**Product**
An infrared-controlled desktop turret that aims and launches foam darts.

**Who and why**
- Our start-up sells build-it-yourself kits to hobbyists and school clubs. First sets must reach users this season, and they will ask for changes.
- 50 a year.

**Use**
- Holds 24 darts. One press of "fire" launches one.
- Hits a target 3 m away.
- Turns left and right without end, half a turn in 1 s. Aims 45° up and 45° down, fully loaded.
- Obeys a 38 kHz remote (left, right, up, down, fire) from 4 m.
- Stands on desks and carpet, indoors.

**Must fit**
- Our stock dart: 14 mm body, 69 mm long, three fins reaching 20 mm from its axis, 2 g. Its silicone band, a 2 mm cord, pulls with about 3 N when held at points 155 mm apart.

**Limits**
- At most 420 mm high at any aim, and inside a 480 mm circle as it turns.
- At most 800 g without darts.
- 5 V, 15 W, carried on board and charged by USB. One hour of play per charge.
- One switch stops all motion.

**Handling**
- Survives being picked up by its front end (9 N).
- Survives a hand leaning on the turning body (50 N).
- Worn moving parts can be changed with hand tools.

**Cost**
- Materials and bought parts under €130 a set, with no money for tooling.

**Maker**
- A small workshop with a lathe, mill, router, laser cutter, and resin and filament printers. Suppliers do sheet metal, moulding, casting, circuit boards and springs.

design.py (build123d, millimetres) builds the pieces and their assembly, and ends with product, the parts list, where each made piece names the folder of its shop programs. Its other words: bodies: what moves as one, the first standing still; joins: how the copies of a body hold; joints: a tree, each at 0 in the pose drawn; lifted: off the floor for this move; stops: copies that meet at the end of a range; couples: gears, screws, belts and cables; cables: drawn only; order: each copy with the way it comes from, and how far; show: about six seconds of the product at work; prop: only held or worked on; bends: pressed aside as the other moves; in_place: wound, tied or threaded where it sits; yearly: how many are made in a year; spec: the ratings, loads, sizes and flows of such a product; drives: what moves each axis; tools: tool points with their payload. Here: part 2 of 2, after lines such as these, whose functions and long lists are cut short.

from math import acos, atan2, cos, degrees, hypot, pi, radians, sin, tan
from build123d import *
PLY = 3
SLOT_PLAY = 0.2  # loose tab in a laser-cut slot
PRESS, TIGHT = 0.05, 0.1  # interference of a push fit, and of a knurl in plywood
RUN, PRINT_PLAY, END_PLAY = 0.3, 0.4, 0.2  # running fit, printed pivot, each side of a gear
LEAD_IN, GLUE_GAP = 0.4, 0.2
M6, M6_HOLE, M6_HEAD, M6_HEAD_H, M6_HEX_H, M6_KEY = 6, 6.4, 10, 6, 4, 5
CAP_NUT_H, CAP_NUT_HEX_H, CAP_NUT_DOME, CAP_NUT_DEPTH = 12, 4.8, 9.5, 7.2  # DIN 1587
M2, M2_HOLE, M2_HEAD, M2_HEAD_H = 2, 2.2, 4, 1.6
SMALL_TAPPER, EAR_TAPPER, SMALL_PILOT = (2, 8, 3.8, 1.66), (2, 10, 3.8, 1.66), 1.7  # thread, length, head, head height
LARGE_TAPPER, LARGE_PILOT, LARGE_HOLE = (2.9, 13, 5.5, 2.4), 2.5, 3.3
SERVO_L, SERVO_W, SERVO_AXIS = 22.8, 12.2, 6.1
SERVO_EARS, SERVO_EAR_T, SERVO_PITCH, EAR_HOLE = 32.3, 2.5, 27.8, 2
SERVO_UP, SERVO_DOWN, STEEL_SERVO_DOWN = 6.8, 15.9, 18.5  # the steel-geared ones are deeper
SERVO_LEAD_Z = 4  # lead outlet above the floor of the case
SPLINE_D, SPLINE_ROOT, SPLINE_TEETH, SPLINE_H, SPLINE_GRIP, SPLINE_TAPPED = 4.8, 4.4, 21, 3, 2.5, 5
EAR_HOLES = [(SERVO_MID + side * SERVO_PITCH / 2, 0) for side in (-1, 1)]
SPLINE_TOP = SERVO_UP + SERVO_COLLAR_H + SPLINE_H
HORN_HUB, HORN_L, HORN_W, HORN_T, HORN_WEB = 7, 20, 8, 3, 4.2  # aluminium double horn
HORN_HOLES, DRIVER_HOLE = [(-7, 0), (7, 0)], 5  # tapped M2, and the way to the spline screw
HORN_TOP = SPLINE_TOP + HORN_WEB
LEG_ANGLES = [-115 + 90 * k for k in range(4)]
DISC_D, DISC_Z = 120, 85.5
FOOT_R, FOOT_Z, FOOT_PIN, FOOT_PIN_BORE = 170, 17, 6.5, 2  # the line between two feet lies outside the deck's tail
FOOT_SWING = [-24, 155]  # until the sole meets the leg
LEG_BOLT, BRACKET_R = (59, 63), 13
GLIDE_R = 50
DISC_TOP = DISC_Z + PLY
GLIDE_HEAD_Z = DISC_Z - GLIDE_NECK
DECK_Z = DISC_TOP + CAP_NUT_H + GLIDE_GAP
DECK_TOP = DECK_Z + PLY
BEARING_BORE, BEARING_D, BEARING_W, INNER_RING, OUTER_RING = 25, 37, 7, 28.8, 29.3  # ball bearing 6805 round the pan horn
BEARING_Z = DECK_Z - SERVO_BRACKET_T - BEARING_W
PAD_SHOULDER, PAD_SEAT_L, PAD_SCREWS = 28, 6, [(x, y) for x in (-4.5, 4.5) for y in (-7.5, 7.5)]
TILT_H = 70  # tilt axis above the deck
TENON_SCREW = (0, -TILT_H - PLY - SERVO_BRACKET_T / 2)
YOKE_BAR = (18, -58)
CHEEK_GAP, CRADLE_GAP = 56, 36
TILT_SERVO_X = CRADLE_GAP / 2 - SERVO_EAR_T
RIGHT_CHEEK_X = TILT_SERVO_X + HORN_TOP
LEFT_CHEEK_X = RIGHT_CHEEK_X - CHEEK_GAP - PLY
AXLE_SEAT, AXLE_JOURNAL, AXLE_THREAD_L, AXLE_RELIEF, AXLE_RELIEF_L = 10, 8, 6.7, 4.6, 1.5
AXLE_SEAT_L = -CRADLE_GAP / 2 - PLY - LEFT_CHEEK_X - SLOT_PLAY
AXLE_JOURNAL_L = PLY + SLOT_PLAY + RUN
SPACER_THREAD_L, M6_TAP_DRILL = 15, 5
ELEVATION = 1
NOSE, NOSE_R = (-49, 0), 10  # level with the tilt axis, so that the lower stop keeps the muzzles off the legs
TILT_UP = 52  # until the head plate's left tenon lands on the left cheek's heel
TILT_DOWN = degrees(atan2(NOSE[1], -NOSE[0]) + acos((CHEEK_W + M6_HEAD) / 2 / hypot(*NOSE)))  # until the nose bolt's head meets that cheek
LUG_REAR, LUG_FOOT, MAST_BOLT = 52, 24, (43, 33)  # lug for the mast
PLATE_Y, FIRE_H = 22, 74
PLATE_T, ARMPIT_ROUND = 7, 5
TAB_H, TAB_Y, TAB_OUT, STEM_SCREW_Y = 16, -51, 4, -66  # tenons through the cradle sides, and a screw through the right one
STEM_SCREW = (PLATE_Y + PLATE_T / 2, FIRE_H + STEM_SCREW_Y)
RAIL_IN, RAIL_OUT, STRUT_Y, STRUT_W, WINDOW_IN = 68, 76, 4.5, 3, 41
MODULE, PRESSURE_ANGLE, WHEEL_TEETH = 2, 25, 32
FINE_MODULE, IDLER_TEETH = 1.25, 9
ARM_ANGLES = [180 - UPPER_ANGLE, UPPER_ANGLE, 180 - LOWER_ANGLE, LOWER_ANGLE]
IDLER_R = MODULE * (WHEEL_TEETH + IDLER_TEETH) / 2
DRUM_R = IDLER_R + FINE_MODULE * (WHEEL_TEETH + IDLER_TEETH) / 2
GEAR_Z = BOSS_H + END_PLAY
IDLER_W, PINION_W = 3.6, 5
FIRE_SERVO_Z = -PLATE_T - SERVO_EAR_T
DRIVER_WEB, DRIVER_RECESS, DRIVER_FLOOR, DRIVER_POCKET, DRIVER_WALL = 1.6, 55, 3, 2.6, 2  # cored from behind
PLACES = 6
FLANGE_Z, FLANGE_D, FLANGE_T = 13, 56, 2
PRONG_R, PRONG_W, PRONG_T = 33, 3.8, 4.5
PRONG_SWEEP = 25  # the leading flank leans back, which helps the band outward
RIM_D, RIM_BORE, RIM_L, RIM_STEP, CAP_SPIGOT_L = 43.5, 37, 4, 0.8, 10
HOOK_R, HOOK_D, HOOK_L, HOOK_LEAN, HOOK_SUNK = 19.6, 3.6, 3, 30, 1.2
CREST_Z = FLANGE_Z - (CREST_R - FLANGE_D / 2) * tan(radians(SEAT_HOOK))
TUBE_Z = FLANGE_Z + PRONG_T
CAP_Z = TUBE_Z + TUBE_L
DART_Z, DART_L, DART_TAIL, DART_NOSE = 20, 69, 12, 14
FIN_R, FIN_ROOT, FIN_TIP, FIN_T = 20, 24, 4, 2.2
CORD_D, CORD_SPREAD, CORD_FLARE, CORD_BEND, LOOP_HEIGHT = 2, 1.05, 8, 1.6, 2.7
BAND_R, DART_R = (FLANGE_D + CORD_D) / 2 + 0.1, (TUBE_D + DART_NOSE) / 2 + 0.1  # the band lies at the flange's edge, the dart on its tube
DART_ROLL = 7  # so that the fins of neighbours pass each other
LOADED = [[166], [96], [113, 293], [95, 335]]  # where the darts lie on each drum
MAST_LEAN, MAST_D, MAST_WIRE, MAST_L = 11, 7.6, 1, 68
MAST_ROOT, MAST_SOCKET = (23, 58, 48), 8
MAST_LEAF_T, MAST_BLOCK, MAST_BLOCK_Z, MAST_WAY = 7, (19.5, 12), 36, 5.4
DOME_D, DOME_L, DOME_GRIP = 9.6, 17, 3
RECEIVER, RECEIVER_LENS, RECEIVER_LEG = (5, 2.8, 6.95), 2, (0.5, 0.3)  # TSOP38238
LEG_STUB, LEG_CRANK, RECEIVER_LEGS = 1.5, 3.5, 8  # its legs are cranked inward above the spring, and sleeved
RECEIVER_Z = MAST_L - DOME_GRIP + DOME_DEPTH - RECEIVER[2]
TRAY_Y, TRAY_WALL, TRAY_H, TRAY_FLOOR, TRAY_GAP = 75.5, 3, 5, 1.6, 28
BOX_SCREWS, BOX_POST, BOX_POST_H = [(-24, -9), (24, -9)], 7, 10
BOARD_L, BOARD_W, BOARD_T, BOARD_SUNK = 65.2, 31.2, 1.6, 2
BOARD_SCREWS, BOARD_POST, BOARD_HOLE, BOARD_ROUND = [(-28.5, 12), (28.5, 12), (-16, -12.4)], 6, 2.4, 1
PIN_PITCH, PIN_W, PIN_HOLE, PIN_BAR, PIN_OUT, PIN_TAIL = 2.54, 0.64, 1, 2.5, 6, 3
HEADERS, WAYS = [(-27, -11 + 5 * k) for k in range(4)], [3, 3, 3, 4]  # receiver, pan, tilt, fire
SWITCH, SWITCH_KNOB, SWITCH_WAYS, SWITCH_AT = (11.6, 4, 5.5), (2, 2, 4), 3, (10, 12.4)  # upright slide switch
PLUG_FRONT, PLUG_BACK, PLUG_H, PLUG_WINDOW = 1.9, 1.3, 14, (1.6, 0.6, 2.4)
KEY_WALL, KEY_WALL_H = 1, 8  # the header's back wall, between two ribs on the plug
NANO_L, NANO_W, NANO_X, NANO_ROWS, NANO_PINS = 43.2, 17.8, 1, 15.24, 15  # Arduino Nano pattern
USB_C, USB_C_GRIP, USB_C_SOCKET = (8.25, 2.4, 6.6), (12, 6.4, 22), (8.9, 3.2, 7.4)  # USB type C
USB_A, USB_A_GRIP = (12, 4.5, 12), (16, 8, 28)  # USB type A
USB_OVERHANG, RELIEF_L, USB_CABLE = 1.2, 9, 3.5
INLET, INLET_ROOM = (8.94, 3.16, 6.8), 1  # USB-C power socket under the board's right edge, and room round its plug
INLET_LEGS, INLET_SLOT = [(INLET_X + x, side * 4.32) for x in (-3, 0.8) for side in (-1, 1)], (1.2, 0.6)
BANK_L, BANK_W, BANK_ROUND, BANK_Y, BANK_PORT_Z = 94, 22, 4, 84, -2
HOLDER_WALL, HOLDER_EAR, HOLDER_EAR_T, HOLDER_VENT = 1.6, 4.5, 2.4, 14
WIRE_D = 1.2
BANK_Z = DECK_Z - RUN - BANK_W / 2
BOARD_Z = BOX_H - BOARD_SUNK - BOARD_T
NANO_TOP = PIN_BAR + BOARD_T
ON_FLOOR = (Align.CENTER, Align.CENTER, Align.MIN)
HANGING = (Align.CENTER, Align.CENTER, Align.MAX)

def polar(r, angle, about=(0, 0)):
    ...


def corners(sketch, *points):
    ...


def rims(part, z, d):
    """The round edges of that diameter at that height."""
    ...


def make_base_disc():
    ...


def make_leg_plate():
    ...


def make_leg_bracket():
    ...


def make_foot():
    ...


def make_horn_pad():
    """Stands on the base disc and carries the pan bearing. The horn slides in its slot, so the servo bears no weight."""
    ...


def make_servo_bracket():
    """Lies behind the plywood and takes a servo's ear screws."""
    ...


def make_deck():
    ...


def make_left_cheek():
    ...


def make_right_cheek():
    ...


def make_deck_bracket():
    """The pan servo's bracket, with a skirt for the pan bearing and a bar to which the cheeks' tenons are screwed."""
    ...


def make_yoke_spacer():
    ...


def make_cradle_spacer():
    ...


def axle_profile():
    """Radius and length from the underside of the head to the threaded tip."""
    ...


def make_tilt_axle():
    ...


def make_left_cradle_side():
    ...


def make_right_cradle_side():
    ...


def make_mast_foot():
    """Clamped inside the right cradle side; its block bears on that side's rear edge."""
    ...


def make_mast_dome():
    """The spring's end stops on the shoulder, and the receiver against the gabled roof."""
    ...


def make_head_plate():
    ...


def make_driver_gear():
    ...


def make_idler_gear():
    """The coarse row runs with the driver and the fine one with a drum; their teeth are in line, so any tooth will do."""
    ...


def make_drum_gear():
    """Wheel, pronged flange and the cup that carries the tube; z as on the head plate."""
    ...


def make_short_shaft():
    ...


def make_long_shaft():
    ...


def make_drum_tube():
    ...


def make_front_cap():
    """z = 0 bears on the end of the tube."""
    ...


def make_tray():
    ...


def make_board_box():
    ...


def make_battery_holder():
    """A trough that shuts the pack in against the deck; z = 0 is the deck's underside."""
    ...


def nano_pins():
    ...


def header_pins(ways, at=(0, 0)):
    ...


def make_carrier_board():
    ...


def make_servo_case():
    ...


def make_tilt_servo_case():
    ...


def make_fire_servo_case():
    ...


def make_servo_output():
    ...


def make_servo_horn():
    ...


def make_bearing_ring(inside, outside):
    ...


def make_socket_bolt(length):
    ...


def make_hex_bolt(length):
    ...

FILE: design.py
def make_cap_nut():
    with BuildPart() as nut:
        with BuildSketch(Plane.XZ):
            with BuildLine():
                crown = (0, CAP_NUT_H - CAP_NUT_DOME / 2)
                Polyline((0, CAP_NUT_H), (0, 0), (CAP_NUT_DOME / 2, 0), polar(CAP_NUT_DOME / 2, 0, crown))
                CenterArc(crown, CAP_NUT_DOME / 2, 0, 90)
            make_face()
        revolve(axis=Axis.Z)
        with BuildSketch():
            RegularPolygon(M6_HEAD / 2, 6, major_radius=False, rotation=30)
        extrude(amount=CAP_NUT_HEX_H)
        Cylinder(M6 / 2, CAP_NUT_DEPTH, align=ON_FLOOR, mode=Mode.SUBTRACT)
    return nut.part


def make_pan_screw(d, length, head=M2_HEAD, height=M2_HEAD_H, pointed=False):
    with BuildPart() as screw:
        Cylinder(head / 2, height, align=ON_FLOOR)
        fillet(rims(screw, height, head), height / 2)
        Cylinder(d / 2, length, align=HANGING)
        chamfer(rims(screw, -length, d), (0.38 if pointed else 0.12) * d)
        with Locations((0, 0, height)):
            for turn in (0, 90):
                Box(0.55 * head, 0.12 * head, height, rotation=(0, 0, turn), mode=Mode.SUBTRACT)
    return screw.part


def make_mast_spring():
    middle = (MAST_D - MAST_WIRE) / 2
    coil = [(-0.5, -0.5), (0.15, -0.5), (0.5, -0.15), (0.5, 0.15), (0.15, 0.5), (-0.5, 0.5)]  # close-wound coils as rings
    with BuildPart() as spring:
        with BuildSketch(Plane.XZ):
            with Locations((middle, MAST_L / 2)):
                Rectangle(0.4 * MAST_WIRE, MAST_L)
                with GridLocations(0, MAST_WIRE, 1, round(MAST_L / MAST_WIRE)):
                    Polygon([(x * MAST_WIRE, z * MAST_WIRE) for x, z in coil], align=None)
        revolve(axis=Axis.Z)
    return spring.part


def make_receiver():
    """Its lens looks to -y; the legs are, from -x: output, ground, supply."""
    half = RECEIVER_LEG[0] / 2
    with BuildPart() as receiver:
        Box(*RECEIVER, align=ON_FLOOR)
        with Locations((0, -RECEIVER[1] / 2, 0.6 * RECEIVER[2])):
            Sphere(RECEIVER_LENS, rotation=(0, 90, 0))
        with BuildSketch(Plane.XZ):
            for k in (-1, 0, 1):
                leg = [(k * PIN_PITCH, 0), (k * PIN_PITCH, -LEG_STUB), (k * WIRE_D, -LEG_CRANK), (k * WIRE_D, -RECEIVER_LEGS)]
                Polygon(*[(x - half, z) for x, z in leg], *[(x + half, z) for x, z in reversed(leg)], align=None)
        extrude(amount=RECEIVER_LEG[1] / 2, both=True)
    return receiver.part


def make_controller():
    """Nano-pattern module on its two pin strips; z = 0 is the top of the carrier board."""
    mouth = NANO_X + NANO_L / 2 + USB_OVERHANG
    with BuildPart() as nano:
        with Locations((NANO_X, 0, PIN_BAR)):
            Box(NANO_L, NANO_W, BOARD_T, align=ON_FLOOR)
            with GridLocations(0, NANO_ROWS, 1, 2):
                Box(NANO_PINS * PIN_PITCH, PIN_PITCH, PIN_BAR, align=HANGING)
        with Locations([(x, y, -PIN_TAIL) for x, y in nano_pins()]):
            Box(PIN_W, PIN_W, PIN_TAIL + NANO_TOP + 1.2, align=ON_FLOOR)
        with Locations((NANO_X + 3, 0, NANO_TOP)):
            Box(7, 7, 1, rotation=(0, 0, 45), align=ON_FLOOR)  # processor
        with Locations((NANO_X - 7, 0, NANO_TOP)):
            Box(3, 6, 2, align=ON_FLOOR)  # reset button
        with Locations((NANO_X - 13, 0, NANO_TOP)):
            with GridLocations(0, 2.4, 1, 4):
                Box(2, 1.2, 0.8, align=ON_FLOOR)  # lamps
        with BuildSketch(Plane.YZ.offset(mouth)):
            with Locations((0, NANO_TOP + USB_C_SOCKET[1] / 2)):
                RectangleRounded(*USB_C_SOCKET[:2], 1.2)
        extrude(amount=-USB_C_SOCKET[2])
        with BuildSketch(Plane.YZ.offset(mouth)):
            with Locations((0, NANO_TOP + USB_C_SOCKET[1] / 2)):
                RectangleRounded(USB_C[0], USB_C[1] - PRESS, 0.5)
        extrude(amount=-USB_C[2], mode=Mode.SUBTRACT)
    return nano.part


def make_power_socket():
    """GCT USB4125 pattern; z = 0 is the underside of the carrier board."""
    with BuildPart() as socket:
        with BuildSketch(Plane.YZ.offset(BOARD_L / 2)):
            with Locations((0, -INLET[1] / 2)):
                RectangleRounded(*INLET[:2], 1.2)
        extrude(amount=-INLET[2])
        with Locations(INLET_LEGS):
            Box(INLET_SLOT[0] - LEAD_IN, INLET_SLOT[1] / 2, INLET[1])
        with BuildSketch(Plane.YZ.offset(BOARD_L / 2)):
            with Locations((0, -INLET[1] / 2)):
                RectangleRounded(USB_C[0], USB_C[1] - PRESS, 0.5)
        extrude(amount=INLET_ROOM / 2 - USB_C[2], mode=Mode.SUBTRACT)
    return socket.part


def make_pin_header(ways):
    """The back wall lets the plug on one way round only, and on all its pins."""
    wall = PLUG_BACK + SLOT_PLAY / 2
    with BuildPart() as header:
        with Locations((0, -PIN_PITCH / 2)):
            Box(ways * PIN_PITCH, PIN_PITCH / 2 + wall + KEY_WALL, PIN_BAR, align=(Align.CENTER, Align.MIN, Align.MIN))
        with Locations((0, wall + KEY_WALL / 2, PIN_BAR)):
            Box((ways - 1) * PIN_PITCH, KEY_WALL, KEY_WALL_H, align=ON_FLOOR)
        with Locations([(x, y, -PIN_TAIL) for x, y in header_pins(ways)]):
            Box(PIN_W, PIN_W, PIN_TAIL + PIN_BAR + PIN_OUT, align=ON_FLOOR)
    return header.part


def make_stop_switch():
    """Stops all three drives; z = 0 is the top of the carrier board."""
    with BuildPart() as switch:
        Box(*SWITCH, align=ON_FLOOR)
        with Locations((-SWITCH_KNOB[0] / 2, 0, SWITCH[2])):
            Box(*SWITCH_KNOB, align=ON_FLOOR)
        with Locations([(x, y, -PIN_TAIL) for x, y in header_pins(SWITCH_WAYS)]):
            Box(PIN_W, PIN_W, PIN_TAIL + 1, align=ON_FLOOR)
    return switch.part


def make_lead_plug(ways):
    pins, rearward = header_pins(ways), (Align.CENTER, Align.MIN, Align.MIN)
    with BuildPart() as plug:
        with Locations((0, -PLUG_FRONT)):
            Box(ways * PIN_PITCH + SLOT_PLAY, PLUG_FRONT + PLUG_BACK + KEY_WALL, PLUG_H, align=rearward)
        with Locations((0, PLUG_BACK)):
            Box((ways - 1) * PIN_PITCH + RUN, KEY_WALL, PLUG_H, align=rearward, mode=Mode.SUBTRACT)
        with Locations(pins):
            Box(PIN_W - PRESS, PIN_W - PRESS, PIN_OUT + 1, align=ON_FLOOR, mode=Mode.SUBTRACT)
        with Locations([(x, y, PLUG_H) for x, y in pins]):
            Box(WIRE_D + LEAD_IN, WIRE_D + LEAD_IN, 2, mode=Mode.SUBTRACT)
        with Locations([(x, -PLUG_FRONT, PLUG_WINDOW[2] + 1) for x, _ in pins]):
            Box(*PLUG_WINDOW, mode=Mode.SUBTRACT)
    return plug.part


def make_usb_plug(shell, grip):
    """Points to +z; the front of the grip lies on z = 0."""
    with BuildPart() as plug:
        with BuildSketch():
            RectangleRounded(*shell[:2], 0.5)
        extrude(amount=shell[2])
        with BuildSketch():
            RectangleRounded(*grip[:2], 0.3 * grip[1])
        extrude(amount=RELIEF_L - grip[2])
        with Locations((0, 0, -grip[2])):
            Cone(USB_CABLE / 2 + 0.5, USB_CABLE / 2 + 1.2, RELIEF_L, align=ON_FLOOR)
        with Locations([(0, 0, z - grip[2]) for z in (2, 4.5, 7)]):
            Cylinder(USB_CABLE / 2 + 1.3, 1.2)
    return plug.part


def make_power_bank():
    with BuildPart() as bank:
        with BuildSketch(Plane.YZ):
            RectangleRounded(BANK_W, BANK_W, BANK_ROUND)
        extrude(amount=BANK_L / 2, both=True)
        chamfer(bank.edges().group_by(Axis.X)[0] + bank.edges().group_by(Axis.X)[-1], 1)
        with BuildSketch(Plane.YZ.offset(BANK_L / 2)):
            with Locations((0, BANK_PORT_Z)):
                RectangleRounded(USB_A[0], USB_A[1] - PRESS, 0.5)
            with Locations((0, BANK_PORT_Z + USB_A_GRIP[1])):  # charging port
                SlotOverall(*USB_C[:2])
        extrude(amount=-USB_A[2], mode=Mode.SUBTRACT)
    return bank.part


def make_dart_body():
    """The dart's axis is z; z = 0 is its tail."""
    bore = CORD_SPREAD + CORD_D / 2
    with BuildPart() as dart:
        with BuildSketch(Plane.XZ) as section:
            Polygon((DART_TAIL / 2 - 1.5, 0), (DART_TAIL / 2, 0), (DART_NOSE / 2, DART_L / 2), (DART_NOSE / 2, DART_L),
                    (bore, DART_L), (bore, CORD_FLARE + 1), align=None)
            fillet(corners(section, (DART_NOSE / 2, DART_L)), 1)
        revolve(axis=Axis.Z)
        for turn in (0, 120, 240):
            with BuildSketch(Plane.XZ.rotated((0, 0, turn))):
                Polygon((DART_TAIL / 2 - 1, 1), (FIN_R, 0), (FIN_R, FIN_TIP), (DART_TAIL / 2 - 1, FIN_ROOT), align=None)
            extrude(amount=FIN_T / 2, both=True)
    return dart.part


def make_dart_band():
    """The stretched loop: round a prong, through the dart, over the rim and round a hook. z is the drum's axis."""
    sweep_angle, bight = radians(PRONG_SWEEP), (BAND_R, 0, (FLANGE_Z + CREST_Z - CORD_D) / 2)
    eye = (PRONG_W + CORD_D) / 2 / cos(sweep_angle) + (PRONG_R - PRONG_W / 2 - BAND_R) * tan(sweep_angle)
    loop = (HOOK_D + CORD_D) / 2
    along = Vector(sin(radians(HOOK_LEAN)), 0, cos(radians(HOOK_LEAN)))
    inward = Vector(-along.Z, 0, along.X)
    hook = Vector(HOOK_R, 0, CAP_Z + RIM_L - HOOK_SUNK) + along * LOOP_HEIGHT
    rim = Vector(RIM_D / 2 + CORD_D, loop, CAP_Z + RIM_L - CORD_D)
    tail, nose = Vector(DART_R, CORD_SPREAD, DART_Z + CORD_FLARE), Vector(DART_R, CORD_SPREAD, DART_Z + DART_L)
    forward, run = Vector(0, 0, 1), (rim - nose).normalized()
    with BuildPart() as band:
        with BuildLine() as half:
            FilletPolyline(bight, (BAND_R, eye, bight[2]), (BAND_R, eye, FLANGE_Z + FLANGE_T), radius=CORD_BEND)
            Spline((BAND_R, eye, FLANGE_Z + FLANGE_T), tail, tangents=(forward, forward))
            Line(tail, nose)
            Spline(nose, rim, tangents=(forward, run), tangent_scalars=(0.3, 1))
            Spline(rim, hook + Vector(0, loop, 0), tangents=(run, inward))
            TangentArc(hook + Vector(0, loop, 0), hook + inward * loop, tangent=inward)
        with BuildSketch(Plane(bight, z_dir=(0, 1, 0))):
            Circle(CORD_D / 2)
        sweep(path=half.wire())
        mirror(about=Plane.XZ)
    return band.part


# ---------------------------------------------------------------- places

def meshing(angle, teeth, direction, mate):
    """The angle of a gear that meshes with one at that angle and lies in that direction from it."""
    return direction + 180 + 180 / mate - (angle - direction) * teeth / mate


def off_place(angle):
    """How far an angle lies from the nearest whole dart place."""
    step = 360 / PLACES
    return (angle + step / 2) % step - step / 2


FLIP = Rot(180, 0, 0)
STAND = Rot(0, 0, LEG_ANGLES[0])
LEGS = [Rot(0, 0, angle) * Plane.XZ.location for angle in LEG_ANGLES]  # x outward, y up, z across
YOKE = Pos(0, 0, DECK_TOP + TILT_H)
HEAD = YOKE * Rot(-ELEVATION, 0, 0)
FACE = HEAD * Pos(0, PLATE_Y, FIRE_H) * Rot(90, 0, 0)
across = lambda frame, x, at=(0, 0): frame * Plane.YZ.offset(x).location * Pos(*at)
PAN_SERVO = Pos(0, 0, DECK_TOP + SERVO_EAR_T) * Rot(0, 0, 90) * FLIP
PAN_HORN = Pos(0, 0, DECK_TOP + SERVO_EAR_T) * STAND * FLIP
TILT_SERVO, TILT_HORN = across(HEAD, TILT_SERVO_X), across(YOKE, TILT_SERVO_X) * Rot(0, 0, -90)
FIRE_HORN = FACE * Pos(0, 0, FIRE_SERVO_Z)
FIRE_SERVO = FIRE_HORN * Rot(0, 0, -90)
HORNS = (PAN_HORN, TILT_HORN, FIRE_HORN)
IDLER_AXES = [FACE * Pos(*polar(IDLER_R, angle)) for angle in ARM_ANGLES]
DRUM_AXES = [FACE * Pos(*polar(DRUM_R, angle)) for angle in ARM_ANGLES]
IDLER_TURNS = [meshing(0, WHEEL_TEETH, angle, IDLER_TEETH) for angle in ARM_ANGLES]
DRUM_TURNS = [min((meshing(turn, IDLER_TEETH, angle, WHEEL_TEETH) + 360 * k / WHEEL_TEETH for k in range(WHEEL_TEETH)),
                  key=lambda a: abs(off_place(a - darts[0])))
              for turn, angle, darts in zip(IDLER_TURNS, ARM_ANGLES, LOADED)]
DRUMS = [axis * Rot(0, 0, turn) for axis, turn in zip(DRUM_AXES, DRUM_TURNS)]
DARTS = [axis * Rot(0, 0, dart + off_place(turn - dart)) for axis, turn, darts in zip(DRUM_AXES, DRUM_TURNS, LOADED) for dart in darts]
MAST = HEAD * Location(MAST_ROOT, (0, -MAST_LEAN, 0))
BOX = Pos(0, TRAY_Y, DECK_TOP + TRAY_FLOOR)
BOARD = BOX * Pos(0, 0, BOARD_Z + BOARD_T)
BANK = Pos(0, BANK_Y, BANK_Z)
USB_C_AT = across(BOARD, BOARD_L / 2 + INLET_ROOM / 2, (0, -BOARD_T - INLET[1] / 2)) * FLIP
USB_A_AT = across(BANK, BANK_L / 2, (0, BANK_PORT_Z)) * FLIP

if __name__ == "__main__":
    leg_plate, bracket, foot = make_leg_plate(), make_leg_bracket(), make_foot()
    leg_bolt, frame_bolt, glide_bolt = make_socket_bolt(18), make_socket_bolt(16), make_hex_bolt(12)
    cap_nut, spline_screw, ear_screw = make_cap_nut(), make_pan_screw(M2, 8), make_pan_screw(*EAR_TAPPER, True)
    small_tapper, large_tapper = make_pan_screw(*SMALL_TAPPER, True), make_pan_screw(*LARGE_TAPPER, True)
    horn, horn_screw = make_servo_horn(), make_pan_screw(M2, 6)
    idler, hub, tube, front_cap = make_idler_gear(), make_drum_gear(), make_drum_tube(), make_front_cap()
    short_shaft, long_shaft = make_short_shaft(), make_long_shaft()
    dart, band, header, plug = make_dart_body(), make_dart_band(), make_pin_header(WAYS[0]), make_lead_plug(WAYS[0])
    assembly = Compound(children=[
        STAND * Pos(0, 0, DISC_Z) * make_base_disc(),  # Base disc-1
        *[leg * Pos(0, 0, z) * bracket for leg in LEGS for z in (-PLY, 0)],  # Leg bracket
        *[leg * Pos(0, 0, z) * leg_plate for leg in LEGS for z in (-2 * PLY, PLY)],  # Leg plate
        *[Rot(0, 0, angle) * Pos(FOOT_R, 0, 0) * foot for angle in LEG_ANGLES],  # Foot
        *[leg * Pos(*LEG_BOLT, -2 * PLY) * FLIP * leg_bolt for leg in LEGS],  # Leg bolt
        *[leg * Pos(*LEG_BOLT, 2 * PLY) * cap_nut for leg in LEGS],  # Cap nut
        *[Rot(0, 0, angle) * Pos(GLIDE_R, 0, GLIDE_HEAD_Z) * FLIP * glide_bolt for angle in LEG_ANGLES],  # Glide bolt
        *[Rot(0, 0, angle) * Pos(GLIDE_R, 0, DISC_TOP) * cap_nut for angle in LEG_ANGLES],  # Cap nut
        STAND * Pos(0, 0, DISC_TOP) * make_horn_pad(),  # Horn pad-1
        *[STAND * Pos(*hole, DISC_Z) * FLIP * small_tapper for hole in PAD_SCREWS],  # Small tapping screw
        Pos(0, 0, BEARING_Z) * make_bearing_ring(BEARING_BORE, INNER_RING),  # Pan bearing inner ring-1
        Pos(0, 0, BEARING_Z) * make_bearing_ring(OUTER_RING, BEARING_D),  # Pan bearing outer ring-1
        *[at * horn for at in HORNS],  # Servo horn
        *[at * Pos(0, 0, HORN_TOP + floor) * spline_screw for at, floor in zip(HORNS, (0, 0, DRIVER_FLOOR - M2_HEAD_H))],  # Spline screw
        *[TILT_HORN * Pos(*hole, HORN_TOP + PLY) * horn_screw for hole in HORN_HOLES],  # Horn screw
        Pos(0, 0, DECK_Z) * make_deck(),  # Deck-1
        PAN_SERVO * make_servo_case(),  # Continuous servo-1
        PAN_HORN * make_servo_output(),  # Continuous servo output-1
        TILT_SERVO * make_tilt_servo_case(),  # Tilt servo-1
        TILT_HORN * make_servo_output(),  # Tilt servo output-1
        FIRE_SERVO * make_fire_servo_case(),  # Fire servo-1
        FIRE_HORN * make_servo_output(),  # Fire servo output-1
        *[at * Pos(*hole) * FLIP * ear_screw for at in (PAN_SERVO, TILT_SERVO) for hole in EAR_HOLES],  # Ear screw
        PAN_SERVO * Pos(0, 0, SERVO_EAR_T + PLY) * make_deck_bracket(),  # Deck bracket-1
        TILT_SERVO * Pos(0, 0, SERVO_EAR_T + PLY) * make_servo_bracket(),  # Servo bracket-1
        across(YOKE, LEFT_CHEEK_X) * make_left_cheek(),  # Left cheek-1
        across(YOKE, RIGHT_CHEEK_X) * make_right_cheek(),  # Right cheek-1
        across(YOKE, LEFT_CHEEK_X + PLY, YOKE_BAR) * make_yoke_spacer(),  # Yoke spacer-1
        across(YOKE, LEFT_CHEEK_X, YOKE_BAR) * FLIP * frame_bolt,  # Frame bolt-1
        across(YOKE, RIGHT_CHEEK_X + PLY, YOKE_BAR) * frame_bolt,  # Frame bolt-2
        across(YOKE, LEFT_CHEEK_X) * make_tilt_axle(),  # Tilt axle-1
        across(YOKE, LEFT_CHEEK_X + AXLE_SEAT_L + AXLE_JOURNAL_L) * cap_nut,  # Cap nut-9
        across(HEAD, -CRADLE_GAP / 2 - PLY) * make_left_cradle_side(),  # Left cradle side-1
        across(HEAD, CRADLE_GAP / 2) * make_right_cradle_side(),  # Right cradle side-1
        across(HEAD, -CRADLE_GAP / 2, NOSE) * make_cradle_spacer(),  # Cradle spacer-1
        across(HEAD, -CRADLE_GAP / 2 - PLY, NOSE) * FLIP * frame_bolt,  # Frame bolt-3
        across(HEAD, CRADLE_GAP / 2 + PLY, NOSE) * frame_bolt,  # Frame bolt-4
        HEAD * make_mast_foot(),  # Mast foot-1
        across(HEAD, CRADLE_GAP / 2 - MAST_LEAF_T, MAST_BOLT) * FLIP * frame_bolt,  # Frame bolt-5
        across(HEAD, CRADLE_GAP / 2 + PLY, MAST_BOLT) * cap_nut,  # Cap nut-10
        MAST * make_mast_spring(),  # Mast spring-1
        MAST * Pos(0, 0, RECEIVER_Z) * make_receiver(),  # Infrared receiver-1
        MAST * Pos(0, 0, MAST_L - DOME_GRIP) * make_mast_dome(),  # Mast dome-1
        FACE * make_head_plate(),  # Head plate-1
        *[FIRE_SERVO * Pos(*hole) * FLIP * small_tapper for hole in EAR_HOLES],  # Small tapping screw
        across(HEAD, CRADLE_GAP / 2 + PLY, STEM_SCREW) * small_tapper,  # Small tapping screw-7
        FACE * Pos(0, 0, GEAR_Z) * make_driver_gear(),  # Driver gear-1
        *[axis * short_shaft for axis in IDLER_AXES],  # Short shaft
        *[axis * Rot(0, 0, turn) * Pos(0, 0, GEAR_Z) * idler for axis, turn in zip(IDLER_AXES, IDLER_TURNS)],  # Idler gear
        *[axis * long_shaft for axis in DRUM_AXES],  # Long shaft
        *[drum * hub for drum in DRUMS],  # Drum gear
        *[drum * Pos(0, 0, TUBE_Z) * tube for drum in DRUMS],  # Drum tube
        *[drum * Pos(0, 0, CAP_Z) * front_cap for drum in DRUMS],  # Front cap
        *[at * Pos(DART_R, 0, DART_Z) * Rot(0, 0, DART_ROLL) * dart for at in DARTS],  # Dart
        *[at * band for at in DARTS],  # Dart band
        Pos(0, TRAY_Y, DECK_TOP) * make_tray(),  # Tray-1
        BOX * make_board_box(),  # Board box-1
        Pos(0, BANK_Y, DECK_Z) * make_battery_holder(),  # Battery holder-1
        *[Pos(x, TRAY_Y + y, DECK_Z - HOLDER_EAR_T) * FLIP * large_tapper for x, y in BOX_SCREWS],  # Large tapping screw
        BANK * make_power_bank(),  # Power bank-1
        BOX * Pos(0, 0, BOARD_Z) * make_carrier_board(),  # Carrier board-1
        *[BOARD * Pos(*at) * small_tapper for at in BOARD_SCREWS],  # Small tapping screw
        across(YOKE, LEFT_CHEEK_X, TENON_SCREW) * FLIP * small_tapper,  # Small tapping screw-11
        across(YOKE, RIGHT_CHEEK_X + PLY, TENON_SCREW) * small_tapper,  # Small tapping screw-12
        *[axis * Pos(0, 0, -PLATE_T) * FLIP * small_tapper for axis in IDLER_AXES],  # Small tapping screw
        *[axis * Pos(0, 0, -PLATE_T) * FLIP * large_tapper for axis in DRUM_AXES],  # Large tapping screw
        BOARD * make_controller(),  # Controller-1
        BOARD * Pos(*SWITCH_AT) * make_stop_switch(),  # Stop switch-1
        BOX * Pos(0, 0, BOARD_Z) * make_power_socket(),  # Power socket-1
        *[BOARD * Pos(*at) * header for at in HEADERS[:-1]],  # Pin header
        *[BOARD * Pos(*at, PIN_BAR) * plug for at in HEADERS[:-1]],  # Lead plug
        BOARD * Pos(*HEADERS[-1]) * make_pin_header(WAYS[-1]),  # Fire header-1
        BOARD * Pos(*HEADERS[-1], PIN_BAR) * make_lead_plug(WAYS[-1]),  # Fire plug-1
        USB_C_AT * make_usb_plug(USB_C, USB_C_GRIP),  # USB-C plug-1
        USB_A_AT * make_usb_plug(USB_A, USB_A_GRIP),  # USB-A plug-1
    ])


# ---------------------------------------------------------------- product

def point(frame, *at):
    return [round(v, 3) for v in (frame * Pos(*at)).position]

def way(frame, *along):
    return [round(v, 5) for v in (frame * Pos(*along)).position - frame.position]


def copies(name, *numbers):
    return [f"{name}-{n}" for n in numbers]


def made(name, material, finish, **more):
    return {name: {"folder": name.lower().replace(" ", "_"), "material": material, "finish": finish, **more}}


def spacer_threads(length):
    return [{"male": False, "d": M6, "pitch": 1, "from": [0, 0, end], "to": [0, 0, abs(end - SPACER_THREAD_L)]} for end in (0, length)]


def put(names, side=None, travel=30):
    return {"put": [names] if isinstance(names, str) else names, **({"from": list(side), "travel": travel} if side else {})}


def run(stations, first, last):
    """Gives each station of a cable its direction: as stated at the ends, along its neighbours between them."""
    spots = [Vector(at) for _, at in stations]
    middle = [((b - a).normalized() + (c - b).normalized()).normalized() for a, b, c in zip(spots, spots[1:], spots[2:])]
    return list(zip([body for body, _ in stations], spots, [Vector(first), *middle, Vector(last)]))


def cable(d, finish, stations):
    return {"d": d, "finish": finish, "through": [[body, [round(v, 2) for v in at], [round(v, 3) for v in along]] for body, at, along in stations]}


def ribbon(stations, first, side, header, colours, crossed=False):
    """Wires side by side, from a servo or the receiver into the top of a plug; if crossed, the first passes over the others near its start."""
    top = BOARD * Pos(*HEADERS[header], PIN_BAR + PLUG_H)
    stations = run([*stations, ("turret", point(top, 0, 0, 9)), ("turret", point(top, 0, 0, -0.8))], first, DOWN)
    side, spread = Vector(side), []
    for _, _, along in stations[:-2]:
        side = (side - along * side.dot(along)).normalized()
        spread.append(side * WIRE_D)
    spread += [Vector(pitch if side.X > 0 else -pitch, 0, 0) for pitch in (1.5 * WIRE_D, PIN_PITCH)]
    wires = [[(body, at + step * (k - (len(colours) - 1) / 2), along) for (body, at, along), step in zip(stations, spread)] for k in range(len(colours))]
    if crossed:
        wires = [wire[:2] + wires[k - 1][2:] for k, wire in enumerate(wires)]
        wires[0][1:3] = [(body, at + step.cross(along), along) for (body, at, along), step in zip(wires[0][1:3], spread[1:3])]
    return [cable(WIRE_D, colour, wire) for colour, wire in zip(colours, wires)]


def leg_steps(k):
    n, outer, tangent = k + 1, (2 * k + 1, 2 * k + 2), way(LEGS[k], 0, 0, 1)
    back = [-v for v in tangent]
    layers = [f"Leg bracket-{outer[0]}", f"Glide bolt-{n}", f"Leg bracket-{outer[1]}", f"Foot-{n}", f"Leg plate-{outer[1]}"]
    steps = [put(f"Leg plate-{outer[0]}"), *[put(layer, tangent) for layer in layers], put(f"Leg bolt-{n}", back), put(f"Cap nut-{n}", tangent)]
    return [{"group": f"leg {n}", "steps": steps}, put(f"@leg {n}", DOWN), put(f"Cap nut-{n + 4}", UP)]


UP, DOWN, LEFT, RIGHT = (0, 0, 1), (0, 0, -1), (-1, 0, 0), (1, 0, 0)
FORWARD, BACK, MAST_UP = way(FACE, 0, 0, 1), way(FACE, 0, 0, -1), way(MAST, 0, 0, 1)
THREE, FOUR = range(1, 4), range(1, 5)
DART_DRUM = [n for n, darts in zip(FOUR, LOADED) for _ in darts]
WOOD, ORANGE, GREY, DARK_GREY, BLACK = "#1d1a19 paint", "#f28212 plastic", "#6c6d70 plastic", "#4a4a4e plastic", "black plastic"
CONTINUOUS = "hobby servo micro 9 g, turns on and on, 5 V, 0.15 N m"
POSITIONAL = "hobby servo micro 20 g, coreless, steel gears, ball bearings, 180 deg, 5 V, 0.75 N m"
INDEXING = "hobby servo micro 20 g, coreless, steel gears, turns on and on, with angle output, 5 V, 0.75 N m"
DART = "foam finger dart with silicone band"
SPLINE_THREAD = [{"male": False, "d": M2, "pitch": 0.4, "from": [0, 0, SPLINE_TOP], "to": [0, 0, SPLINE_TOP - SPLINE_TAPPED]}]
HORN_THREADS = [{"male": False, "d": M2, "pitch": 0.4, "from": [*hole, HORN_TOP], "to": [*hole, HORN_TOP - HORN_T]} for hole in HORN_HOLES]
AXLE_THREAD = [{"male": True, "d": M6, "pitch": 1, "from": [0, 0, axle_profile()[-1][1]], "to": [0, 0, AXLE_SEAT_L + AXLE_JOURNAL_L + AXLE_RELIEF_L]}]
on_head = lambda *spots: [("head", point(HEAD, *at)) for at in spots]
on_turret = lambda *spots: [("turret", at) for at in spots]
lead_outlet = lambda servo, down: point(servo, SERVO_AXIS - 0.8, 0, SERVO_LEAD_Z - down)
nylon = lambda name, grams: {"bought": name, "material": "PA6", "finish": ORANGE, "grams": grams}
SIDE_STEP = PLY + TAB_OUT + 2  # takes a cradle side off its tenon
YOKE_STEPS = [
    put("Head plate-1"), put(copies("Idler gear", *FOUR), FORWARD), put(copies("Short shaft", *FOUR), FORWARD),
    put(copies("Small tapping screw", *range(13, 17)), BACK),
    put(["Fire servo-1", "Fire servo output-1"], BACK), put(copies("Small tapping screw", 5, 6), BACK),
    put("Servo horn-3", FORWARD), put("Driver gear-1", FORWARD), put("Spline screw-3", FORWARD),
    {"group": "right side", "steps": [
        put("Right cradle side-1"), put(["Tilt servo-1", "Tilt servo output-1"], LEFT), put("Servo bracket-1", RIGHT),
        put(copies("Ear screw", 3, 4), LEFT), put("Mast foot-1", LEFT), put("Frame bolt-5", LEFT),
        put("Cap nut-10", RIGHT), put("Cradle spacer-1", LEFT), put("Frame bolt-4", RIGHT)]},
    {"put": ["@right side"], "path": [[SIDE_STEP, 0, 0], [0, 0, -80]]}, put("Small tapping screw-7", RIGHT),
    {"group": "left side", "steps": [put("Left cheek-1"), put("Tilt axle-1", LEFT), put("Left cradle side-1", RIGHT), put("Cap nut-9", RIGHT)]},
    {"put": ["@left side"], "path": [[-SIDE_STEP, 0, 0], [0, 0, -80]]}, put("Frame bolt-3", LEFT),
    {"group": "right cheek", "steps": [put("Right cheek-1"), put("Servo horn-2", LEFT), put(copies("Horn screw", 1, 2), RIGHT)]},
    put("@right cheek", RIGHT), put("Spline screw-2", RIGHT), put("Yoke spacer-1", DOWN), put("Frame bolt-1", LEFT), put("Frame bolt-2", RIGHT),
]

product = {
    "name": "Four-drum infrared dart turret",
    "yearly": 50,
    "pieces": {
        **made("Base disc", "plywood", WOOD), **made("Leg bracket", "plywood", WOOD), **made("Leg plate", "plywood", WOOD),
        **made("Deck", "plywood", WOOD), **made("Left cheek", "plywood", WOOD), **made("Right cheek", "plywood", WOOD),
        **made("Left cradle side", "plywood", WOOD), **made("Right cradle side", "plywood", WOOD),
        **made("Foot", "PETG", ORANGE), **made("Tray", "PETG", ORANGE), **made("Battery holder", "PETG", ORANGE), **made("Board box", "PETG", BLACK),
        **made("Horn pad", "PETG", BLACK), **made("Servo bracket", "PETG", BLACK), **made("Deck bracket", "PETG", BLACK),
        **made("Mast foot", "PETG", BLACK), **made("Mast dome", "PETG", "translucent white plastic"),
        **made("Head plate", "PLA", DARK_GREY), **made("Driver gear", "PLA", DARK_GREY), **made("Idler gear", "PLA", DARK_GREY),
        **made("Drum gear", "PLA", GREY), **made("Drum tube", "PLA", GREY), **made("Front cap", "PLA", GREY),
        **made("Short shaft", "acetal (POM)", GREY), **made("Long shaft", "acetal (POM)", GREY),
        **made("Carrier board", "FR4", BLACK),
        **made("Tilt axle", "acetal (POM)", ORANGE, threads=AXLE_THREAD),
        **made("Yoke spacer", "acetal (POM)", ORANGE, threads=spacer_threads(CHEEK_GAP)),
        **made("Cradle spacer", "acetal (POM)", ORANGE, threads=spacer_threads(CRADLE_GAP)),
        "Leg bolt": nylon("ISO4762 M6x18", 1), "Frame bolt": nylon("ISO4762 M6x16", 1), "Glide bolt": nylon("ISO4017 M6x12", 0.8),
        "Cap nut": nylon("DIN1587 M6", 0.7),
        "Spline screw": {"bought": "ISO7045 M2x8", "finish": "blackened steel"}, "Horn screw": {"bought": "ISO7045 M2x6", "finish": "blackened steel"},
        "Pan bearing inner ring": {"bought": "BEARING 6805"}, "Pan bearing outer ring": {"bought": "BEARING 6805"},
        "Ear screw": {"bought": "TAPPING 2x10"},
        "Small tapping screw": {"bought": "TAPPING 2x8", "finish": "blackened steel"}, "Large tapping screw": {"bought": "TAPPING 2.9x13"},
        "Continuous servo": {"bought": CONTINUOUS, "material": "PC", "finish": "#1430a8 plastic", "grams": 8.5},
        "Continuous servo output": {"bought": CONTINUOUS, "material": "PA6", "finish": "white plastic", "grams": 0.5, "threads": SPLINE_THREAD},
        "Tilt servo": {"bought": POSITIONAL, "material": "PA6-GF30", "finish": BLACK, "grams": 19},
        "Tilt servo output": {"bought": POSITIONAL, "material": "steel C45", "finish": "nickel", "grams": 1, "threads": SPLINE_THREAD},
        "Fire servo": {"bought": INDEXING, "material": "PA6-GF30", "finish": BLACK, "grams": 19},
        "Fire servo output": {"bought": INDEXING, "material": "steel C45", "finish": "nickel", "grams": 1, "threads": SPLINE_THREAD},
        "Servo horn": {"bought": "aluminium double horn, 20 mm, for a 21-tooth 4.8 mm spline", "material": "aluminium 6061-T6",
                       "finish": "black paint", "grams": 1.3, "threads": HORN_THREADS},
        "Mast spring": {"bought": "close-wound mast spring 7.6 x 1 x 68", "material": "spring steel", "finish": "blackened steel", "grams": 9},
        "Infrared receiver": {"bought": "infrared receiver 38 kHz, 5 V, TSOP38238", "material": "epoxy", "finish": BLACK, "grams": 0.4},
        "Controller": {"bought": "Nano controller module, ATmega328P, 5 V, USB-C", "material": "FR4", "finish": "#d9d9d6 paint", "grams": 7},
        "Power socket": {"bought": "USB-C power socket, 6 pins, 3 A, USB4125", "material": "stainless steel 304", "finish": "nickel", "grams": 0.5},
        "Stop switch": {"bought": "slide switch, one pole, upright, 2.54 mm pitch", "material": "PA6", "finish": "red plastic", "grams": 0.6},
        "Pin header": {"bought": "polarised three-pin header, 2.54 mm pitch, 3 A", "material": "PA6", "finish": BLACK, "grams": 0.3},
        "Fire header": {"bought": "polarised four-pin header, 2.54 mm pitch, 3 A", "material": "PA6", "finish": BLACK, "grams": 0.4},
        "Lead plug": {"bought": "polarised crimp plug 1x3, 2.54 mm pitch, 3 A", "material": "PA6", "finish": BLACK, "grams": 0.4},
        "Fire plug": {"bought": "polarised crimp plug 1x4, 2.54 mm pitch, 3 A", "material": "PA6", "finish": BLACK, "grams": 0.5},
        "USB-C plug": {"bought": "USB plug, USB-C, moulded on a 3.5 mm cable, 3 A", "material": "PVC", "finish": BLACK, "grams": 3},
        "USB-A plug": {"bought": "USB plug, USB-A, moulded on a 3.5 mm cable, 3 A", "material": "PVC", "finish": BLACK, "grams": 6},
        "Power bank": {"bought": "USB power bank 5 V 3 A, 2600 mAh, with protection board and thermistor",
                       "material": "ABS", "finish": BLACK, "grams": 68},
        "Dart": {"bought": DART, "material": "foam", "finish": "#f58a4b plastic", "grams": 1.2, "prop": True},
        "Dart band": {"bought": DART, "material": "silicone", "finish": "#f59a1e rubber", "grams": 0.8, "prop": True},
    },
    "bodies": {
        "stand": ["Base disc-1"],
        **{f"foot {n}": [f"Foot-{n}"] for n in FOUR},
        "turret": ["Deck-1", "Continuous servo-1", "Left cheek-1", "Right cheek-1", "Yoke spacer-1", "Cap nut-9", "Tilt axle-1", "Pan bearing outer ring-1",
                   "Servo horn-2", "Spline screw-2", "Tilt servo output-1", "Tray-1", "Board box-1", "Battery holder-1", "Power bank-1",
                   "Carrier board-1", "Controller-1", "Stop switch-1", "USB-C plug-1", "USB-A plug-1", "Power socket-1", "Deck bracket-1",
                   *copies("Frame bolt", 1, 2), *copies("Ear screw", 1, 2), *copies("Large tapping screw", 1, 2), *copies("Horn screw", 1, 2),
                   *copies("Small tapping screw", *range(8, 13)), *copies("Pin header", *THREE), *copies("Lead plug", *THREE), "Fire header-1", "Fire plug-1"],
        "head": ["Head plate-1", "Left cradle side-1", "Right cradle side-1", "Cradle spacer-1", "Tilt servo-1", "Fire servo-1",
                 "Mast foot-1", "Cap nut-10", "Mast spring-1", "Infrared receiver-1", "Mast dome-1", *copies("Frame bolt", 3, 4, 5),
                 "Servo bracket-1", *copies("Ear screw", 3, 4), *copies("Small tapping screw", 5, 6, 7, *range(13, 17)),
                 *copies("Short shaft", *FOUR), *copies("Long shaft", *FOUR), *copies("Large tapping screw", *range(3, 7))],
        "driver": ["Driver gear-1", "Fire servo output-1", "Servo horn-3", "Spline screw-3"],
        **{f"idler {n}": [f"Idler gear-{n}"] for n in FOUR},
        **{f"drum {n}": [f"Drum gear-{n}", f"Drum tube-{n}", f"Front cap-{n}",
                         *[f"{name}-{k + 1}" for k, drum in enumerate(DART_DRUM) if drum == n for name in ("Dart", "Dart band")]] for n in FOUR},
    },
    "joins": [
        ["Tilt axle-1", "Left cheek-1", "press"],  # on a knurl
        ["Pan bearing inner ring-1", "Horn pad-1", "glue"], ["Pan bearing outer ring-1", "Deck bracket-1", "glue"],
        *[[f"Drum tube-{n}", f"{name}-{n}", "snap"] for name in ("Drum gear", "Front cap") for n in FOUR],
        ["Mast spring-1", "Mast foot-1", "glue"], ["Mast dome-1", "Mast spring-1", "glue"], ["Infrared receiver-1", "Mast dome-1", "glue"],
        *[[name, "Carrier board-1", "solder"] for name in ("Controller-1", "Power socket-1", "Stop switch-1", "Fire header-1", *copies("Pin header", *THREE))],
        # Plugs hold by their contact springs and are pulled by hand
        ["USB-A plug-1", "Power bank-1", "press"], ["USB-C plug-1", "Power socket-1", "press"],
        *[[f"Lead plug-{n}", f"Pin header-{n}", "press"] for n in THREE], ["Fire plug-1", "Fire header-1", "press"],
    ],
    "joints": [
        {"name": "pan", "type": "hinge", "on": "stand", "moves": "turret", "at": [0, 0, DECK_Z], "axis": UP},
        {"name": "tilt", "type": "hinge", "on": "turret", "moves": "head", "at": point(YOKE, 0, 0, 0), "axis": RIGHT,
         "range": [ELEVATION - TILT_UP, ELEVATION + TILT_DOWN]},
        {"name": "fire", "type": "hinge", "on": "head", "moves": "driver", "at": point(FACE, 0, 0, 0), "axis": BACK},
        *[{"name": f"{name} {n}", "type": "hinge", "on": "head", "moves": f"{name} {n}", "at": point(axis, 0, 0, IDLER_W), "axis": BACK}
          for name, axes in (("idler", IDLER_AXES), ("drum", DRUM_AXES)) for n, axis in zip(FOUR, axes)],
        *[{"name": f"foot {n}", "type": "hinge", "on": "stand", "moves": f"foot {n}", "at": point(leg, FOOT_R, FOOT_Z, 0), "axis": way(leg, 0, 0, 1),
           "range": FOOT_SWING, "lifted": True} for n, leg in zip(FOUR, LEGS)],
    ],
    "stops": [{"joint": "tilt", "at": ELEVATION - TILT_UP, "between": ["Head plate-1", "Left cheek-1"]},
              {"joint": "tilt", "at": ELEVATION + TILT_DOWN, "between": ["Frame bolt-3", "Left cheek-1"]}],
    "couples": [
        *[{"follows": f"idler {n}", "drive": "fire", "ratio": -WHEEL_TEETH / IDLER_TEETH,
           "between": [f"Idler gear-{n}", "Driver gear-1"]} for n in FOUR],
        *[{"follows": f"drum {n}", "drive": f"idler {n}", "ratio": -IDLER_TEETH / WHEEL_TEETH,
           "between": [f"Drum gear-{n}", f"Idler gear-{n}"]} for n in FOUR],
    ],
    # The ramps push each band off its prong. With all 24 loaded, no dart's body meets another or the frame, and the right darts clear the yoke.
    # Soft fins still fold: on the other drum's darts in the gap, by 3 mm on the right and twice fully on the left, and on the left cheek,
    # by 2 mm level and 8 mm fully down. The darts are drawn stiff
    "bends": [[f"Dart band-{k + 1}", "Head plate-1"] for k in range(len(DARTS))],
    # Rated torque is a third of the stall torque.
    "drives": [
        {"joint": "pan", "by": ["Continuous servo-1", "Continuous servo output-1"], "rated": 0.05, "peak": 0.15, "speed": 500, "brake": False},
        {"joint": "tilt", "by": ["Tilt servo-1", "Tilt servo output-1"], "rated": 0.25, "peak": 0.75, "speed": 300, "brake": False},
        {"joint": "fire", "by": ["Fire servo-1", "Fire servo output-1"], "rated": 0.25, "peak": 0.75, "speed": 150, "brake": False},
    ],
    # The payload is 24 darts of 2 g.
    "tools": [{"on": "Head plate-1", "at": point(FACE, 0, STRUT_Y, DART_Z + DART_L / 2), "payload_kg": 0.048}],
    # Rail +5V: power bank, 5 V, 3 A, by the USB lead to socket J5 and through the 3 A fuse F1; it feeds the controller's 5V pin, and C3 buffers it.
    # Rail VSERVO: +5V through Q1 (6 A), which the slide switch SW1 turns off to stop all three drives; it feeds J1 to J4, and C1 buffers it.
    # J1 to J4 all have the hobby servo's pin-out (ground, VSERVO, signal), so the three like plugs do no harm in each other's place.
    # Receiver: J1, input D9, 1 mA, by the ribbon through the mast, inside which the white output wire crosses over to pin 3
    # Pan servo: J2, output D10 through R4 (1k), 0.7 A at stall, by the ribbon through the oval in the head plate.
    # Tilt servo: J3, output D11 through R5 (1k), 1.4 A at stall, by the second ribbon through the oval.
    # Fire servo: J4, the only four-pin plug, output D12, 0.8 A at stall, by the ribbon behind the head plate. Its angle comes back on A0,
    # so the controller stops it after each dart and finds the loading position again.
    # All three at stall take 2.9 A. The controller's own socket is for programming.
    # Each servo has its own driver, and the tilt servo its own potentiometer. No cable crosses the pan joint.
    "cables": [
        *ribbon([("head", point(MAST, 0, 0, z)) for z in (RECEIVER_Z - RECEIVER_LEGS, 2 * MAST_L / 3, MAST_L / 3, 0, -10, -16)]
                + on_head((21, 63, 23), (12, 72, 21)) + on_turret((9, 94, 160), (-5, 100, 150), (-18, 84, 152), (-22, 64, 164)),
                way(MAST, 0, 0, -1), way(MAST, 1, 0, 0), 0, ("white plastic", BLACK, "red plastic"), crossed=True),
        *ribbon(on_turret(lead_outlet(PAN_SERVO, SERVO_DOWN), (0.5, 10.5, 124), (4, 11, 140), (10, 11, 158))
                + on_head((9, 13, 4), (4, 17, 17), (2.5, 24, 21), (0, 36, 19), (-2, 58, 14)) + on_turret((-12, 80, 174), (-28, 76, 170), (-37, 66, 166)),
                (0, 1, 0), RIGHT, 1, (BLACK, "red plastic", BLACK)),
        *ribbon([("head", lead_outlet(TILT_SERVO, STEEL_SERVO_DOWN))]
                + on_head((0, 12, 6), (-2, 15, 20), (-2, 24, 26), (-4, 38, 26), (-6, 62, 21)) + on_turret((-14, 90, 182), (-31, 88, 177), (-37, 77, 167)),
                way(HEAD, 0, 1, 0), way(HEAD, 0, 0, 1), 2, ("blue plastic", "white plastic", "#7a3fb0 plastic")),
        *ribbon([("head", lead_outlet(FIRE_SERVO, STEEL_SERVO_DOWN))] + on_head((0, 46, 55), (2, 54, 36))
                + on_turret((2, 78, 175), (2, 102, 173), (-13, 113, 171), (-29, 103, 168), (-29, 86, 164)),
                way(HEAD, 0, 0, -1), RIGHT, 3, ("yellow plastic", "green plastic", "blue plastic", "white plastic")),
        cable(USB_CABLE, "black rubber", run(on_turret(point(USB_C_AT, 0, 0, -USB_C_GRIP[2]), (70, 76, 128), (92, 79, 127),
                                                       (106, 82, 109), (94, 84, 90), point(USB_A_AT, 0, 0, -USB_A_GRIP[2])), RIGHT, LEFT)),
    ],
    "order": [
        put("Base disc-1"), *[step for k in range(len(LEGS)) for step in leg_steps(k)],
        {"group": "deck", "steps": [
            put("Deck-1"), put(["Continuous servo-1", "Continuous servo output-1"], UP),
            put("Deck bracket-1", DOWN), put(copies("Ear screw", 1, 2), UP), put("Servo horn-1", DOWN), put("Spline screw-1", DOWN),
            put(["Pan bearing inner ring-1", "Pan bearing outer ring-1"], DOWN), put("Horn pad-1", DOWN),
            put("Tray-1", UP), put("Board box-1", UP), {"group": "battery", "steps": [put("Battery holder-1"), put("Power bank-1", UP)]},
            put("@battery", DOWN), put(copies("Large tapping screw", 1, 2), DOWN, 45),
            {"group": "board", "steps": [put("Carrier board-1"), put("Power socket-1", DOWN), put("Controller-1", UP),
                                         put([*copies("Pin header", *THREE), "Fire header-1", "Stop switch-1"], UP)]},
            put("@board", UP), put(copies("Small tapping screw", 8, 9, 10), UP)]},
        put("@deck", UP), put(copies("Small tapping screw", *FOUR), DOWN),
        {"group": "yoke", "steps": YOKE_STEPS}, put("@yoke", UP), put("Small tapping screw-11", LEFT, 40), put("Small tapping screw-12", RIGHT, 40),
        # Each drum gear goes on over a 2 mm pin in its timing holes; the pins come out when the shafts are screwed down.
        put(copies("Drum gear", *FOUR), FORWARD, 40), put(copies("Long shaft", *FOUR), FORWARD, 45), put(copies("Large tapping screw", *range(3, 7)), BACK),
        put("Mast spring-1", MAST_UP), {"group": "eye", "steps": [put("Mast dome-1"), put("Infrared receiver-1", way(MAST, 0, 0, -1))]},
        put("@eye", MAST_UP), put([*copies("Lead plug", *THREE), "Fire plug-1"], UP, 12),
        put(copies("Drum tube", *FOUR), FORWARD), put(copies("Front cap", *FOUR), FORWARD),
        put(["USB-A plug-1", "USB-C plug-1"], RIGHT),
        # A band is hung behind a prong and stretched over a hook by hand
        *[{"put": [f"Dart-{k + 1}", f"Dart band-{k + 1}"], "in_place": "opened"} for k in range(len(DARTS))],
    ],
    "show": [
        {"move": {"pan": 50, "tilt": -25}, "seconds": 1.2}, {"move": {"fire": 120}, "seconds": 1, "steady": True},
        {"move": {"pan": -60, "tilt": 38}, "seconds": 1.6}, {"move": {"fire": 240}, "seconds": 1, "steady": True},
        {"move": {"pan": 0, "tilt": 0}, "seconds": 1.2},
    ],
    "spec": {"grams": 615, "volts": 5, "watts": 15,
             "loads": [{"on": "Front cap-4", "newtons": 9, "way": UP}, {"on": "Deck-1", "newtons": 50, "way": DOWN}]},  # picked up by a drum; leant on
}
